We want a candlestick for the spring table: a holder for one taper candle, shaped like a daffodil plant in gold and cream. It goes to gift and homeware shops, mostly for Easter and weddings, and we expect to sell about 2,000 a year. It should look like a growing plant from every side, not like a flower stuck on a stick. It has to fit our 125 x 125 x 280 mm carton without the candle, and weigh under 500 g.

It must take ordinary dinner candles with no wrapping or trimming. Their butts measure 21 to 22 mm and are straight for the bottom 25 mm. The candle should stand within 1 degree of upright. People shove candles in hard, so allow for 100 N, up to 10 degrees off plumb, with the other hand holding the foot. Dripping wax should stay in the holder, so give it room for at least 10 ml round a fresh candle.

The safety standard for candle accessories applies. With a fresh 240 mm candle (about 52 g) it mustn't tip on a 10 degree slope in any direction, and it mustn't catch fire or crack if a candle burns right down in it. It will stand on polished tables, so no scratching and no rocking. It gets dusted and bumped as well: nothing on it should prick, and 3 N on any tip shouldn't leave a bend.

# The design

**What the brief comes down to**

- A 100 N push at 10° off plumb is 98 N down and 17 N sideways, from a hand on the candle, at or above the lip 250 mm up, with the foot held.
- Butts vary by 1 mm, yet the candle may lean only 1°.
- The tall candle and the flower put weight high up, while the mass limit restricts ballast.
- A candle may burn out in the holder, so joints near it must stand heat.

**A plant that holds a candle**

The large flower's trumpet is the candle cup. A smaller blossom leans out to one side, a bud to the other, and five leaves wrap the stem. The holder is 250 mm high and about 108 x 109 mm in plan.

| Choice | Options | Decision |
|---|---|---|
| Candle grip | Plain 22 mm tube; spike; spring fingers in a wide cup | A 21 mm butt has 1 mm of slack in the tube and leans 2.7° over 21 mm. A spike pricks. Fingers win. |
| Foot | Solid; hollow shell with weight plate | Solid, in this outline, weighs about 450 g and takes the holder past 500 g. Shell and plate stay under 180 g. |
| Six large petals | One six-lobed sheet; two three-lobed layers | 27 mm out, a 60° sector is 31 mm wide and the petals are nearly 34 mm. They must overlap, so two layers. |
| Side stalks | Branch off halfway up; run down beside the stem | Running down braces the stem where the push bends it most. |

**Gripping 21 to 22 mm butts**

The socket is a six-fingered star in 0.5 mm stainless spring strip. Its waist is 18 mm free, so a 22 mm butt bends each finger 2 mm. At about 2.2 N/mm that is 4.4 N a finger, or 8 N of hold at a friction of 0.3. The root stress is 4.4 N x 24 mm / 0.29 mm³ = 360 MPa, low for spring-hard 301. The butt's edge rests in the fingers' round roots, about 21 mm below the waist, so the candle is held at two levels.

The cup round the socket is 40 mm wide at the mouth and 35 mm deep. It holds about 30 ml, less 12 ml of candle and 1 ml of socket and rounding: 17 ml for wax.

**A 7 mm stem under the push**

The hand may be on the candle, whose top is 208 mm above the lip. A 5 mm rod has a section modulus of 12.3 mm³. With the hand only 100 mm above the lip it would see 17.4 N x 209 mm / 12.3 = 296 MPa at 141 mm, where the first stalk leaves it. That is above the 235 MPa yield of S235, and the rod would bend for good.

So the rod is 7 mm, with a modulus of 33.7 mm³. Above 141 mm I count it alone: 17.4 x 317 / 33.7 = 164 MPa with the push at the candle's very top. Where it leaves the collar, the rod alone would see 17.4 x 391 / 33.7 = 202 MPa. With two 3 mm stalks welded alongside, the modulus is 48 mm³ in the weakest direction and the stress 142 MPa. The large petals' throats are wide enough to keep a flat floor round the rod.

The stem stands in a 7.1 mm bore, 15 mm deep, in the collar. The 0.1 mm play allows 0.4° of lean.

**Keeping it on its foot**

The foot is 73 mm across, with a 69 x 4 mm steel plate (117 g) under its ledge and a 70 mm felt pad. I estimate the centre of mass at 119 mm with a candle. That gives atan(35/119) = 16.4° if centred, and about 16° towards the blossom. Without the plate the centre of mass rises to about 153 mm and the centred figure falls to 13°, too close to the limit once the blossom's offset is taken off.

One M4 screw clamps plate and foot to the collar. At 0.8 N m it pulls about 1 kN, which holds the joint closed against 1,000 N x 8 mm = 8 N m. The push brings 3.7 N m at the lip, and 7.3 N m at the very top of the candle. That last margin is under a tenth, and a screw's pull varies by more at a set torque, so a higher torque has to be worked out before release.

**Leaves and petals that survive dusting**

A flat 0.6 mm leaf, 13 mm wide, would reach about 280 MPa with 3 N on a tip 73 mm above its fixing. So each leaf is curved like a gutter. Four of them close into a welded sheaf, 46 mm high, that serves as the handgrip; the fifth nests on the outside.

The large petals are 0.8 mm because they reach out furthest on most sides. That makes them 2.4 times as stiff against local bending as 0.6 mm. All leaf and petal points are rounded to about 1 mm.

**Pieces, materials and processes for 2,000 a year**

| Piece | Material | Process | What it asks of the shape |
|---|---|---|---|
| Foot, cup | DC01, 1 and 0.6 mm | Spun | No undercut, round corners, centre hole |
| Leaves (5) | DC01, 0.6 mm | Laser-cut, pressed | Two shared forms |
| Large petal layers (2) | DC01, 0.8 mm | Laser-cut, dished | One shared form; only the lobes' outline differs |
| Small petal layers (2), sepals (2) | DC01, 0.6 mm | Laser-cut, dished | Shallow, no undercut |
| Blossom trumpet | DC01, 0.6 mm | Laser-cut fan, creased | Straight creases, one seam |
| Collar, bud | S235 bar | Turned, drilled | Round |
| Stem | S235 rod, 7 mm | Sawn, peg turned, riveted | Stock diameter |
| Stalks (2) | S235 wire, 3 mm | Bent; one headed | One bend in one plane |
| Weight plate | S235, 4 mm | Laser-cut, countersunk | Flat |
| Socket | Stainless 301, 0.5 mm | Laser-cut, bent | Generous bend radii |
| Pad | Felt, 1.5 mm | Die-cut | Plain disc |

Progressive dies don't pay at this volume. Five simple form tools cover the nine leaf, petal and sepal shapes and sizes that need a double curve or a gutter. The foot, leaves, stem, collar and stalks are gilded over a brown ground; the flowers and bud are painted cream. The socket stays bare because of the heat.

**Bought in**

An ISO 10642 M4 x 45 screw. The candle is the user's.

**Building it from the flower down**

1. Thread the trumpet and both small petal layers up the blossom stalk against its head, and braze with brass.
2. Weld the bud to its stalk and the sepals to the bud.
3. Put the cup on the stem's shoulder. Push both large petal layers up against it, tack the inner one to the cup and braze the hubs.
4. Square the stem in the collar and weld. Weld on the stalks, then the leaves.
5. Clean, paint and gild, with foot and plate loose.
6. Rivet the stem's end over socket and cup, which also closes the hole in the cup's floor.
7. Fit foot, plate and screw, then glue on the pad.

**Check against the brief**

| Target | Verdict |
|---|---|
| A growing plant from every side | To be judged on the first sample |
| Carton 125 x 125 x 280 mm | Met: about 108 x 109 x 250 mm |
| Under 500 g | About 460 g, an estimate; weigh the first sample |
| Butts of 21 to 22 mm | Met: fingers bend 1.5 to 2 mm |
| Within 1° of upright | 0.4° from the stem's play. The 0.6° left is 0.2 mm at the fingers' waist; weld pull and evenness of the fingers to be tested |
| 100 N at 10° | Stem holds: 17.4 x 317 / 33.7 = 164 MPa with the push at the candle's top, against a yield of 235 MPa. The cup floor gets 17.4 x 243 = 4.2 N m, and the rivet's 3 mm peg alone yields at about 0.6 N m: the share of the petals welded to the cup has to be worked out. Then the foot joint, the cup floor and the rivet to be tested with that grip |
| 10 ml of wax | Met: 17 ml |
| 10° slope | About 16° by estimate; to be tested with a 240 mm candle |
| Burn-down | To be tested. No glue, soft solder or plastic near the flame |
| Safety standard for candle accessories | Not shown yet: go through all its clauses before release |
| No scratching or rocking | Felt over nearly the whole foot; rocking checked on each holder |
| No pricking | Points rounded to about 1 mm; laser-cut edges must be deburred, then felt on the first sample |
| 3 N on any tip | To be tested. By estimate the weakest leaf bends for good at about 4 N |

Weak spots I accept, unless marked open:

- The cup's paint may brown if a candle burns right out. Open: if it catches fire in the burn-down test, the cup's inside must stay bare.
- The socket is 32 mm deep with its lead-in, so about the last 30 mm of candle sits inside the cup.
- The petals have gaps, so some drips that miss the cup can fall past them. Open, as the brief wants wax kept in: the cup needs a wider lip, or the buyer must say whether this will do.
- A sideways push of about 65 N at the socket, with the foot held, bends the stem for good. The brief's push has 17 N sideways.

design.py (build123d, millimetres) builds the pieces and their assembly, and ends with product, the parts list, where each made piece names the folder of its shop programs. Its other words: bodies: what moves as one, the first standing still; joins: how the copies of a body hold; joints: a tree, each at 0 in the pose drawn; holds_by: the pair that keeps a setting, or hand, or load; order: each copy with the way it comes from, and how far; show: about six seconds of the product at work; comes_out: pulls right out; along: threaded on before the wire is fixed; prop: only held or worked on; carries: the load of its use; yearly: how many are made in a year; spec: the ratings, loads, sizes and flows of such a product.

FILE: design.py
import math

from build123d import *


SHEET = 0.6  # leaves, cup, blossom and sepals
TIP_R = 1  # all points of leaves and petals are rounded alike, so that they don't prick
PLAY, SEAM = 0.2, 0.1  # of rod and wire in holes through sheet; in drilled seats and between butted edges

# Foot: a spun shell, clamped between the collar and a weight plate that seats under its ledge
FOOT_T, LIP_Z = 1, 1
FOOT_R, RIM_Z, STEP_R, STEP_Z = 36.5, 6.5, 31.5, 10
NECK_R, NECK_Z, FLARE_Z, FLARE_R = 11, 39, 18, 23
PLATE_T, PLATE_D, PAD_D = 4, 69, 70  # the corner of the ledge centres the plate
PAD_T = RIM_Z - FOOT_T - PLATE_T
SCREW_D, SCREW_L, SCREW_HEAD_D, SCREW_HOLE, KEY_AF = 4, 45, 9, 4.5, 2.5  # ISO 10642 M4, tightened to 0.8 N m
TAP_DRILL, TAP_H = 3.3, 10

# Collar: ring, waist and bead, from its underside up
RING_D, RING_H, WAIST_H, BEAD_D, BEAD_H = 26, 3, 2, 27, 9
WAIST_D = 16
SEAT_D, SEAT_H = 21, 1  # centres on the round corner of the foot's neck
SPIGOT_H, RELIEF_D, RELIEF_H = 15, 11, 1.5  # a cone that the leaves lie on, bored as deep for the stem
COLLAR_Z = NECK_Z - SEAT_H
COLLAR_H = RING_H + WAIST_H + BEAD_H
STEM_Z = COLLAR_Z + COLLAR_H

# Stem and cup
STEM_D, WIRE_D = 7, 3
HEIGHT = 250
CUP_H, CUP_FLOOR_R = 35, 13.5  # its floor sits in the petals
CUP_Z = HEIGHT - CUP_H
CUP_MOUTH_R, CUP_LIP_R = 20, 22

# Socket: spring fingers for a taper candle's straight butt of 21 to 22.2 mm. Their round roots centre it, their waist grips it, their tips lead it in
CANDLE_D = 22
FINGERS, FINGER_W, FINGER_T, FINGER_CORNER, SOCKET_HUB_R = 6, 7, 0.5, 3, 7.5
GRIP_H, SOCKET_H, MOUTH_R = 24, 32, 18
FINGER_FREE = 5  # without a candle each finger leans in so many degrees further, to a waist of 18 mm, so it grips with 4 N
FINGER_LINE, FINGER_BENDS = [(0, 0), (12.9, 0), (CANDLE_D / 2 + FINGER_T - 0.06, GRIP_H), (MOUTH_R, SOCKET_H)], [5.5, 3]  # as it lies on the butt
PEG_D, PEG_H, RIVET_D, RIVET_H = 3, SHEET + FINGER_T, 5, 1  # the stem's end is riveted over cup and socket

# Petal layers of three lobes; a second layer nests in the first. line: (radius, height) of the underside; edge: (radius, half width) of a lobe
LOBES = 3  # two layers make six petals
PETAL_T = 0.8  # the large petals stand furthest out, and take the knocks
FLOWER_TURN, BLOSSOM_TURN = -93, 159
LARGE_FORM = dict(t=PETAL_T, hole=STEM_D + PLAY, hub=9, line=[(0, 0), (5.3, 0), (10.6, 9.3), (47, 45.5), (62, 39)], bends=[2.5, 15, 14])
OUTER_PETALS = dict(LARGE_FORM, edge=[(2, 3), (14, 11.5), (27, 16.8), (40, 11), (50, TIP_R)])
INNER_PETALS = dict(LARGE_FORM, edge=[(2, 3), (14, 11.5), (28, 16.5), (43, 11.5), (58, TIP_R)])  # longer, they run over the form's crest and droop
SMALL_PETALS = dict(t=SHEET, hole=WIRE_D + PLAY, hub=5, line=[(0, 0), (2.7, 0), (14, 17.5), (38, 17)], bends=[1.8, 16],
                    edge=[(1.5, 2), (7, 6), (15, 9), (26, 7), (33.5, TIP_R)])

# Trumpet: a fan of sheet, creased into a fluted cone; each flute ends in a scallop that curls outward. Its bell is a straight taper
FLUTES, TRUMPET_ANGLE, TRUMPET_L, CREASE_R = 8, 13, 31, 2.2
CURL_ANGLE, CURL_R, SCALLOP_H, TRUMPET_TURN = 25, 1.5, 1.5, -20
THROAT_R, TRUMPET_SEAT = 3, 3.85  # its small end rests in the petals' throat, so far from their back
HEAD_D, HEAD_H = 7, 1.2  # the stalk's head draws the trumpet into the petals
HEAD_SEAT = TRUMPET_SEAT + (HEAD_D / 2 - THROAT_R) / math.tan(math.radians(TRUMPET_ANGLE))

# Bud: (radius, height) of its skin; sepal: (half width, height)
BUD_LINE, BUD_BENDS = [(2.2, 0), (6, 2.2), (7.2, 13.5), (TIP_R, 25)], [7, 21]
SEPAL_EDGE = [(1.5, 1), (4.3, 4), (5.5, 9), (4, 14.5), (TIP_R, 19)]
BUD_GRIP, SEPAL_TURN = 6, 215

# Stalks: they stand on the spigot, and are welded up the stem, which they brace. side: where they lie on it; way: where they lean; rise, bend, angle, run: their path
STALK_Z = STEM_Z + SPIGOT_H
BLOSSOM_STALK = dict(side=205, way=202, rise=74, bend=38, angle=60, run=8.5)
BUD_STALK = dict(side=-55, way=0, rise=94, bend=42, angle=47, run=BUD_GRIP + 1)

# Leaves, in two forms that start on one cone. Four butt edge to edge round the spigot and close the sheaf; the short one, from further up the cone, nests on them
# start: the height at which a form leaves the cone; knee, end: its (radius, height); way: where a leaf faces; edge: (half width, height); lean: of the tip, sideways
ROOT_R, SHEAF_ANGLE, SHEAF_H, SHEAF_TURN, LEAF_BENDS = 5.8, 4, 46, -6, [100, 100]
SLIM, OPEN = dict(start=58, knee=(10.4, 86), end=(24, 125)), dict(start=56, knee=(13.5, 77), end=(33, 160))
NEST = SHEET / math.sin(math.radians(SHEAF_ANGLE))
LEAVES = {
    "Right leaf": dict(form=SLIM, nest=0, way=SHEAF_TURN, length=120, lean=0, edge=[(6.8, 64), (5.8, 88), (3, 109)]),
    "Left leaf": dict(form=SLIM, nest=0, way=SHEAF_TURN + 180, length=111, lean=0, edge=[(6.8, 64), (6.8, 82), (4.8, 100)]),
    "Back leaf": dict(form=OPEN, nest=0, way=SHEAF_TURN + 90, length=155, lean=2, edge=[(7.8, 72), (9.5, 102), (5.8, 130)]),
    "Front leaf": dict(form=OPEN, nest=0, way=SHEAF_TURN + 270, length=104, lean=-7, edge=[(7.3, 60), (9.3, 77), (6.2, 92)]),
    "Short leaf": dict(form=OPEN, nest=NEST, way=198, length=91, lean=0, edge=[(7, 56), (6.2, 69), (3.6, 81)]),
}

# Candle: a straight butt, then three strands in a left-handed twist, without flame or runs of wax
TWIST_D, TOP_D, CANDLE_H, BUTT_H = 20.5, 17, 240, 28
STRANDS, LEAD, GROOVE, RUN_IN = 3, 38, 3, 32
WICK_D, WICK_H = 2, 6

# Outlines of the spun pieces, from the centre outward, and the radii of their corners
FOOT_LINE = [(0, NECK_Z), (NECK_R, NECK_Z), (NECK_R + 0.8, FLARE_Z), (STEP_R - 0.3, STEP_Z), (STEP_R + 0.2, RIM_Z), (FOOT_R, RIM_Z), (FOOT_R, LIP_Z)]
FOOT_BENDS = [3, FLARE_R, 2, 1, 2]  # a spun step needs round corners
CUP_LINE = [(0, 0), (CUP_FLOOR_R, 0), (CUP_MOUTH_R + SHEET, CUP_H - SHEET), (CUP_LIP_R, CUP_H - SHEET + 0.2)]
CUP_BENDS = [2.4, 1.2]


def rounded(line, bends):
    with BuildLine() as path:
        FilletPolyline(*line, radius=bends)
    return path.wire()


def lowest_centre(line, bends):
    return rounded(line, bends).edges().filter_by(GeomType.CIRCLE).sort_by(Axis.Y)[0].arc_center


def wall(path, thickness):
    """The section of a sheet that lies on the left of a path of (radius, height)."""
    with BuildSketch(Plane.XZ) as section:
        with BuildLine():
            add(path.offset_2d(abs(thickness), side=Side.LEFT if thickness > 0 else Side.RIGHT))
        make_face()
    return section.sketch


def blade(right, left, plane, straight=0):
    """The outline of a leaf or petal: two curved edges, which may start straight, and a blunt tip."""
    with BuildSketch(plane) as outline:
        with BuildLine():
            for points in left, right:
                if straight:
                    Line(*points[:2])
                edge = Spline(*points[straight:])
            TangentArc(right[-1], left[-1], tangent=edge % 1)
            Line(left[0], right[0])
        make_face()
    return outline.sketch


def spun(line, bends, thickness, hole):
    with BuildPart() as shell:
        revolve(wall(rounded(line, bends), thickness), Axis.Z)
        Cylinder(hole / 2, 2 * HEIGHT, mode=Mode.SUBTRACT)
    return shell.part


def make_foot():
    return spun(FOOT_LINE, FOOT_BENDS, -FOOT_T, SCREW_HOLE)


def make_cup():
    return spun(CUP_LINE, CUP_BENDS, SHEET, PEG_D + PLAY)


def make_socket():
    section = wall(rounded(FINGER_LINE, FINGER_BENDS), FINGER_T)
    with BuildPart() as finger:
        extrude(section, FINGER_W / 2, both=True)
        fillet(finger.faces().sort_by(Axis.Z)[-1].edges().sort_by(SortBy.LENGTH)[:2], FINGER_CORNER)
    with BuildPart() as socket:
        with BuildSketch():
            Circle(SOCKET_HUB_R)
        extrude(amount=FINGER_T)
        with PolarLocations(0, FINGERS):
            add(finger.part)
        Hole((PEG_D + PLAY) / 2)
    return socket.part


def make_plate():
    with BuildPart() as plate:
        with BuildSketch():
            Circle(PLATE_D / 2)
        extrude(amount=PLATE_T)
        with Locations(-Plane.XY):
            CounterSinkHole(SCREW_HOLE / 2, SCREW_HEAD_D / 2, counter_sink_angle=90)
    return plate.part


def make_screw():
    head = (SCREW_HEAD_D - SCREW_D) / 2
    with BuildPart() as screw:
        with BuildSketch(Plane.XZ):
            Polygon((0, 0), (0, -SCREW_L), (SCREW_D / 2, -SCREW_L), (SCREW_D / 2, -head), (SCREW_HEAD_D / 2, 0), align=None)
        revolve(axis=Axis.Z)
        with BuildSketch():
            RegularPolygon(KEY_AF / 2, 6, major_radius=False)
        extrude(amount=-0.7 * head, mode=Mode.SUBTRACT)
    return screw.part


def make_pad():
    with BuildPart() as pad:
        with BuildSketch():
            Circle(PAD_D / 2)
        extrude(amount=PAD_T)
    return pad.part


def sheaf(height):
    """The (radius, height) of the cone that spigot and leaves share."""
    return ROOT_R + height * math.tan(math.radians(SHEAF_ANGLE)), height


def make_collar():
    ring, bead, top = (RING_D - RING_H) / 2, (BEAD_D - BEAD_H) / 2, COLLAR_H + SPIGOT_H
    spigot = [(RELIEF_D / 2, 0), (RELIEF_D / 2, RELIEF_H), sheaf(RELIEF_H), sheaf(SPIGOT_H)]
    with BuildPart() as collar:
        with BuildSketch(Plane.XZ):
            with BuildLine():
                ThreePointArc((ring, 0), (RING_D / 2, RING_H / 2), (ring, RING_H))
                Polyline((ring, RING_H), (WAIST_D / 2, RING_H), (WAIST_D / 2, RING_H + WAIST_H), (bead, RING_H + WAIST_H))
                ThreePointArc((bead, RING_H + WAIST_H), (BEAD_D / 2, COLLAR_H - BEAD_H / 2), (bead, COLLAR_H))
                Polyline((bead, COLLAR_H), *[(r, COLLAR_H + h) for r, h in spigot], (0, top), (0, 0), (ring, 0))
            make_face()
        revolve(axis=Axis.Z)
        Hole(SEAT_D / 2, SEAT_H)
        Hole(SCREW_D / 2, SEAT_H + TAP_H)
        Hole(TAP_DRILL / 2)
        with Locations((0, 0, top)):
            Hole((STEM_D + SEAM) / 2, SPIGOT_H)
    return collar.part


def make_stem(riveted=True):
    tail = (RIVET_D, RIVET_H) if riveted else (PEG_D, RIVET_H * (RIVET_D / PEG_D) ** 2)
    with BuildPart() as stem:
        level = 0
        for across, high in (STEM_D, CUP_Z - STEM_Z), (PEG_D, PEG_H), tail:
            with BuildSketch(Plane.XY.offset(level)):
                Circle(across / 2)
            extrude(amount=high)
            level += high
    return stem.part


def petals(size):
    lobe = blade([(r, -w) for r, w in size["edge"]], size["edge"], Plane.XY)
    with BuildSketch() as outline:
        Circle(size["hub"])
        with PolarLocations(0, LOBES):
            add(lobe)
    with BuildPart() as layer:
        revolve(wall(rounded(size["line"], size["bends"]), size["t"]), Axis.Z)
        extrude(outline.sketch, HEIGHT, dir=(0, 0, 1), both=True, mode=Mode.INTERSECT)
        Hole(size["hole"] / 2)
    return layer.part


def make_outer_petals():
    return petals(OUTER_PETALS)


def make_inner_petals():
    return petals(INNER_PETALS)


def make_small_petals():
    return petals(SMALL_PETALS)


def flute():
    """The plane of a flute's inside, the angle of its creases, and its half widths at throat and mouth."""
    slope, turn = math.radians(TRUMPET_ANGLE), math.pi / FLUTES
    crease, spread = 2 * math.asin(math.cos(slope) * math.sin(turn)), math.sin(slope) * math.tan(turn)
    narrow = THROAT_R * math.tan(turn) - CREASE_R * math.tan(crease / 2) * math.hypot(1, spread)
    return Plane(Pos(THROAT_R, 0, 0) * Rot(0, TRUMPET_ANGLE - 90, 0)), math.degrees(crease), narrow, narrow + TRUMPET_L * spread


def make_trumpet():
    inside, crease, narrow, wide = flute()
    curl = Axis((TRUMPET_L, 0, -SHEET - CURL_R), (0, 1, 0))
    with BuildPart() as scallop:
        with BuildSketch():
            with BuildLine():
                ThreePointArc((TRUMPET_L, -wide), (TRUMPET_L + SCALLOP_H, 0), (TRUMPET_L, wide))
                Line((TRUMPET_L, wide), (TRUMPET_L, -wide))
            make_face()
        extrude(amount=-SHEET)
    with BuildPart() as strip:
        with BuildSketch():
            Polygon((0, -narrow), (TRUMPET_L, -wide), (TRUMPET_L, wide), (0, narrow), align=None)
        extrude(amount=-SHEET)
        side, end = strip.faces().sort_by(Axis.Y)[-1], strip.faces().sort_by(Axis.X)[-1]
        revolve(side, Axis((0, narrow, CREASE_R), (TRUMPET_L, wide - narrow, 0)), crease)
        revolve(end, curl, CURL_ANGLE)
        add(scallop.part.rotate(curl, CURL_ANGLE))
    with BuildPart() as trumpet:
        with PolarLocations(0, FLUTES):
            add(inside * strip.part)
        Box(HEIGHT, SEAM, HEIGHT, align=(Align.MAX, Align.CENTER, Align.CENTER), mode=Mode.SUBTRACT)
    return trumpet.part


def make_bud():
    with BuildPart() as bud:
        with BuildSketch(Plane.XZ):
            with BuildLine():
                FilletPolyline(*BUD_LINE, radius=BUD_BENDS)
                Polyline(BUD_LINE[-1], (0, BUD_LINE[-1][1]), (0, 0), BUD_LINE[0])
            make_face()
        revolve(axis=Axis.Z)
        Hole((WIRE_D + SEAM) / 2, BUD_GRIP)
    return bud.part


def channel(path, outline):
    """A pressed blade that wraps the z axis on its +x side. Its edges, cut square in the flat, are drawn along the press's stroke"""
    with BuildPart() as piece:
        revolve(wall(path, -SHEET).rotate(Axis.Z, -90), Axis.Z, 180)
        extrude(outline, HEIGHT, dir=(1, 0, 0), mode=Mode.INTERSECT)
    return piece.part


def make_sepal():
    return channel(rounded(BUD_LINE, BUD_BENDS), blade(SEPAL_EDGE, [(-w, h) for w, h in SEPAL_EDGE], Plane.YZ))


def stalk_path(size):
    with BuildLine(Plane.XZ) as path:
        rise = Line((0, 0), (0, size["rise"]))
        bend = JernArc((0, size["rise"]), (0, 1), size["bend"], -size["angle"])
        PolarLine(bend @ 1, size["run"], 90 - size["angle"])
    return path.wire()


def stalk(size, headed=False):
    path = stalk_path(size)
    with BuildPart() as wire:
        with BuildSketch():
            Circle(WIRE_D / 2)
        sweep(path=path)
        if headed:
            with BuildSketch(Plane(path @ 1, z_dir=path % 1)):
                Circle(HEAD_D / 2)
            extrude(amount=-HEAD_H)
    return wire.part


def make_blossom_stalk():
    return stalk(BLOSSOM_STALK, headed=True)


def make_bud_stalk():
    return stalk(BUD_STALK)


def leaf_path(form, past=3):
    """The inside of a form along its midrib, run on past the root."""
    return rounded([sheaf(-past), sheaf(form["start"]), form["knee"], form["end"]], LEAF_BENDS)


def leaf_edges(size):
    """Both edges on the form, as (sideways, height): a quarter of the cone up to the sheaf's top, then the blade."""
    length, root = size["length"], PLAY if size["nest"] else 0  # a nested leaf seats on the others, not on the collar
    rows = [((sheaf(h)[0] - SEAM / 2) * math.sin(math.pi / 4), 0, h) for h in (root, SHEAF_H)]
    rows += [(w, size["lean"] * ((h - SHEAF_H) / (length - SHEAF_H)) ** 2, h) for w, h in [*size["edge"], (TIP_R, length - TIP_R)]]
    return [[(y + side * w, h + size["nest"]) for w, y, h in rows] for side in (1, -1)]


def make_leaf(name):
    return channel(leaf_path(LEAVES[name]["form"]), blade(*leaf_edges(LEAVES[name]), Plane.YZ, straight=1))


def make_candle():
    steps = round((CANDLE_H - BUTT_H) / LEAD * 16)
    with BuildPart() as candle:
        for k in range(steps + 1):
            height = (CANDLE_H - BUTT_H) * k / steps
            plain = 0.98 * math.cos(math.pi / 2 * min(height / RUN_IN, 1)) ** 2
            crest = (TWIST_D + (TOP_D - TWIST_D) * k / steps + (CANDLE_D - TWIST_D) * plain) / 2
            root = crest - GROOVE * (1 - plain)
            with BuildSketch(Plane.XY.offset(BUTT_H + height).rotated((0, 0, -360 * height / LEAD))):
                with BuildLine():
                    for s in range(STRANDS):
                        ThreePointArc(*[Vector(r, 0).rotate(Axis.Z, 180 * (2 * s + i) / STRANDS) for i, r in enumerate((root, crest, root))])
                make_face()
        loft()
        with BuildSketch():
            Circle(CANDLE_D / 2)
        extrude(amount=BUTT_H)
    return candle.part


def make_wick():
    with BuildPart() as wick:
        with BuildSketch():
            Circle(WICK_D / 2)
        extrude(amount=WICK_H)
    return wick.part


def stalk_root(size):
    return Pos(Vector((STEM_D + WIRE_D) / 2, 0, STALK_Z).rotate(Axis.Z, size["side"])) * Rot(0, 0, size["way"])


def stalk_end(size, back):
    """A place on the stalk's last straight, with z along it."""
    return stalk_root(size) * Pos(stalk_path(size) @ 1) * Rot(0, size["angle"], 0) * Pos(0, 0, -back)


def layers(size, turn):
    """The places of two staggered petal layers, the second seated in the throat of the first."""
    throat = Vector(size["line"][2]) - Vector(size["line"][1])
    return [Pos(0, 0, k * size["t"] * throat.length / throat.X) * Rot(0, 0, turn + k * 180 / LOBES) for k in range(2)]


def flower_height():
    """The petals are pushed up the stem until the inner ones bear on the corner of the cup."""
    low, high = (Vector(point) for point in LARGE_FORM["line"][2:4])
    slope, centre = math.atan2(high.Y - low.Y, high.X - low.X), lowest_centre(CUP_LINE, CUP_BENDS)
    inner = CUP_Z + centre.Y - (CUP_BENDS[0] + PETAL_T) / math.cos(slope) - (centre.X - low.X) * math.tan(slope) - low.Y
    return inner - layers(LARGE_FORM, 0)[1].position.Z


def candle_height():
    """The butt's edge stands in the round roots of the fingers, clear of the rivet."""
    centre = lowest_centre(FINGER_LINE, FINGER_BENDS)
    return CUP_Z + SHEET + centre.Y - math.sqrt((FINGER_BENDS[0] - FINGER_T) ** 2 - (CANDLE_D / 2 - centre.X) ** 2)


def outward(angle, far=1, up=0):
    return list(Vector(far, 0, up).rotate(Axis.Z, angle))


FLOWER_Z, CANDLE_Z = flower_height(), candle_height()
GRIP = int(CUP_Z + GRIP_H - CANDLE_Z)  # lifted further, the butt leaves the fingers' waist
BLOSSOM = stalk_end(BLOSSOM_STALK, HEAD_SEAT + HEAD_H)
BUD = stalk_end(BUD_STALK, BUD_GRIP)
SEPALS = [BUD * Rot(0, 0, SEPAL_TURN + k * 180) for k in range(2)]

if __name__ == "__main__":
    small_petals, sepal = make_small_petals(), make_sepal()
    outer, inner = layers(LARGE_FORM, FLOWER_TURN)
    leaf = {name: Pos(0, 0, STEM_Z - size["nest"]) * Rot(0, 0, size["way"]) * make_leaf(name) for name, size in LEAVES.items()}
    assembly = Compound(children=[
        Location() * make_foot(),  # Foot-1
        Pos(0, 0, PAD_T) * make_plate(),  # Weight plate-1
        Pos(0, 0, PAD_T) * Rot(180, 0, 0) * make_screw(),  # Foot screw-1
        Location() * make_pad(),  # Pad-1
        Pos(0, 0, COLLAR_Z) * make_collar(),  # Collar-1
        Pos(0, 0, STEM_Z) * make_stem(),  # Stem-1
        Pos(0, 0, FLOWER_Z) * outer * make_outer_petals(),  # Outer petals-1
        Pos(0, 0, FLOWER_Z) * inner * make_inner_petals(),  # Inner petals-1
        Pos(0, 0, CUP_Z) * make_cup(),  # Cup-1
        Pos(0, 0, CUP_Z + SHEET) * make_socket(),  # Socket-1
        stalk_root(BLOSSOM_STALK) * make_blossom_stalk(),  # Blossom stalk-1
        *[BLOSSOM * place * small_petals for place in layers(SMALL_PETALS, BLOSSOM_TURN)],  # Small petals
        BLOSSOM * Pos(0, 0, TRUMPET_SEAT) * Rot(0, 0, TRUMPET_TURN) * make_trumpet(),  # Trumpet-1
        stalk_root(BUD_STALK) * make_bud_stalk(),  # Bud stalk-1
        BUD * make_bud(),  # Bud-1
        *[place * sepal for place in SEPALS],  # Sepal
        leaf["Right leaf"],  # Right leaf-1
        leaf["Left leaf"],  # Left leaf-1
        leaf["Back leaf"],  # Back leaf-1
        leaf["Front leaf"],  # Front leaf-1
        leaf["Short leaf"],  # Short leaf-1
        Pos(0, 0, CANDLE_Z) * make_candle(),  # Candle-1
        Pos(0, 0, CANDLE_Z + CANDLE_H) * make_wick(),  # Wick-1
    ])


def made(names, material, finish, **more):
    return {name: {"folder": name.lower().replace(" ", "_"), "material": material, "finish": finish, **more} for name in names}


GILT = "gold"  # imitation leaf, broken over a brown painted ground, and lacquered
CREAM, GROUND = "#ddd6c4 paint", "brown paint"
product = {
    "name": "Daffodil candlestick",
    "yearly": 2000,
    "pieces": {
        **made(["Foot", *LEAVES], "steel DC01", GILT),
        **made(["Outer petals", "Inner petals", "Cup", "Small petals", "Trumpet", "Sepal"], "steel DC01", CREAM),
        **made(["Collar", "Blossom stalk", "Bud stalk"], "mild steel S235", GILT),
        **made(["Stem"], "mild steel S235", GILT, set=True),
        **made(["Bud"], "mild steel S235", CREAM),
        **made(["Weight plate"], "mild steel S235", GROUND),
        **made(["Socket"], "stainless spring steel 301", "stainless steel", flexible=True),  # bare, as a candle may burn down in it
        **made(["Pad"], "felt", "dark brown felt"),
        "Foot screw": {"bought": f"ISO10642 M{SCREW_D}x{SCREW_L}"},
        "Candle": {"bought": "twisted taper candle 22 x 240", "material": "wax", "finish": "#cdb184 plastic", "grams": 52, "prop": True},  # bare beige wax
        "Wick": {"bought": "twisted taper candle 22 x 240", "material": "cotton", "finish": "black fabric", "grams": 0.1, "prop": True},
    },
    "bodies": {"holder": [], "candle": ["Candle-1", "Wick-1"]},

    "joins": [
        # TIG, each from outside. The stalks are stitched up the stem; the leaves, held on the spigot by a hose clip, along their seams, which are dressed
        *[[copy, "Stem-1", "weld"] for copy in ["Collar-1", "Blossom stalk-1", "Bud stalk-1"]],
        *[[copy, "Collar-1", "weld"] for copy in ["Blossom stalk-1", "Bud stalk-1", "Right leaf-1", "Left leaf-1", "Back leaf-1", "Front leaf-1"]],
        *[[f"{one} leaf-1", f"{other} leaf-1", "weld"] for one in ("Back", "Front") for other in ("Left", "Right")],
        *[["Short leaf-1", copy, "weld"] for copy in ["Left leaf-1", "Front leaf-1"]],
        *[[copy, "Bud-1", "weld"] for copy in ["Bud stalk-1", "Sepal-1", "Sepal-2"]],
        ["Cup-1", "Inner petals-1", "weld"],  # the petals brace the cup
        # Torch brazes in brass, one heat for each flower: the large one pushed against the cup, the blossom against its stalk's head
        *[[copy, "Stem-1", "solder"] for copy in ["Outer petals-1", "Inner petals-1"]],
        *[[copy, "Blossom stalk-1", "solder"] for copy in ["Trumpet-1", "Small petals-1", "Small petals-2"]],
        *[[copy, "Stem-1", "stake"] for copy in ["Cup-1", "Socket-1"]],  # riveted after painting
        ["Pad-1", "Weight plate-1", "glue"],
    ],
    "joints": [{"name": "candle", "type": "turn-slide", "on": "holder", "moves": "candle", "at": [0, 0, CANDLE_Z], "axis": [0, 0, 1], "range": [0, GRIP], "comes_out": True,
                "holds_by": ["Candle-1", "Socket-1"]}],
    "order": [
        {"group": "blossom", "steps": [
            {"put": ["Blossom stalk-1"]},
            *[{"put": [copy], "along": "Blossom stalk-1"} for copy in ["Trumpet-1", "Small petals-2", "Small petals-1"]]]},
        {"group": "bud", "steps": [
            {"put": ["Bud stalk-1"]},
            {"put": ["Bud-1"], "from": list(BUD.z_axis.direction), "travel": 20},
            *[{"put": [f"Sepal-{k + 1}"], "from": list(place.x_axis.direction), "travel": 20} for k, place in enumerate(SEPALS)]]},
        {"put": ["Stem-1"]},
        {"put": ["Cup-1"], "from": [0, 0, 1], "travel": 40},
        *[{"put": [copy], "from": [0, 0, -1], "travel": HEIGHT} for copy in ["Inner petals-1", "Outer petals-1"]],
        {"put": ["Collar-1"], "from": [0, 0, -1], "travel": 30},
        {"put": ["@blossom"], "from": outward(BLOSSOM_STALK["side"]), "travel": 60},
        {"put": ["@bud"], "from": outward(BUD_STALK["side"]), "travel": 60},
        *[{"put": [f"{name}-1"], "path": [outward(size["way"], 20), outward(size["way"], 40, -30)]} for name, size in LEAVES.items()],
        {"put": ["Socket-1"], "from": [0, 0, 1], "travel": 40},
        {"put": ["Foot-1"], "from": [0, 0, -1], "travel": 10},
        {"put": ["Weight plate-1"], "from": [0, 0, -1], "travel": 10},
        {"put": ["Foot screw-1"], "from": [0, 0, -1], "travel": 50},
        {"put": ["Pad-1"], "from": [0, 0, -1], "travel": 10},
        {"put": ["Candle-1", "Wick-1"], "from": [0, 0, 1], "travel": 40},
    ],
    "show": [{"move": {"candle.slide": GRIP, "candle.turn": 90}, "seconds": 1.5}, {"move": {"candle.slide": 0, "candle.turn": 0}, "seconds": 1.5}, {"light": True, "seconds": 3}],
    "carries": [{"on": ["Socket-1"], "newtons": 100}],
    "spec": {"size": [None, None, HEIGHT],  # without the candle
             "hot": {"Wick-1": 1000}},
}
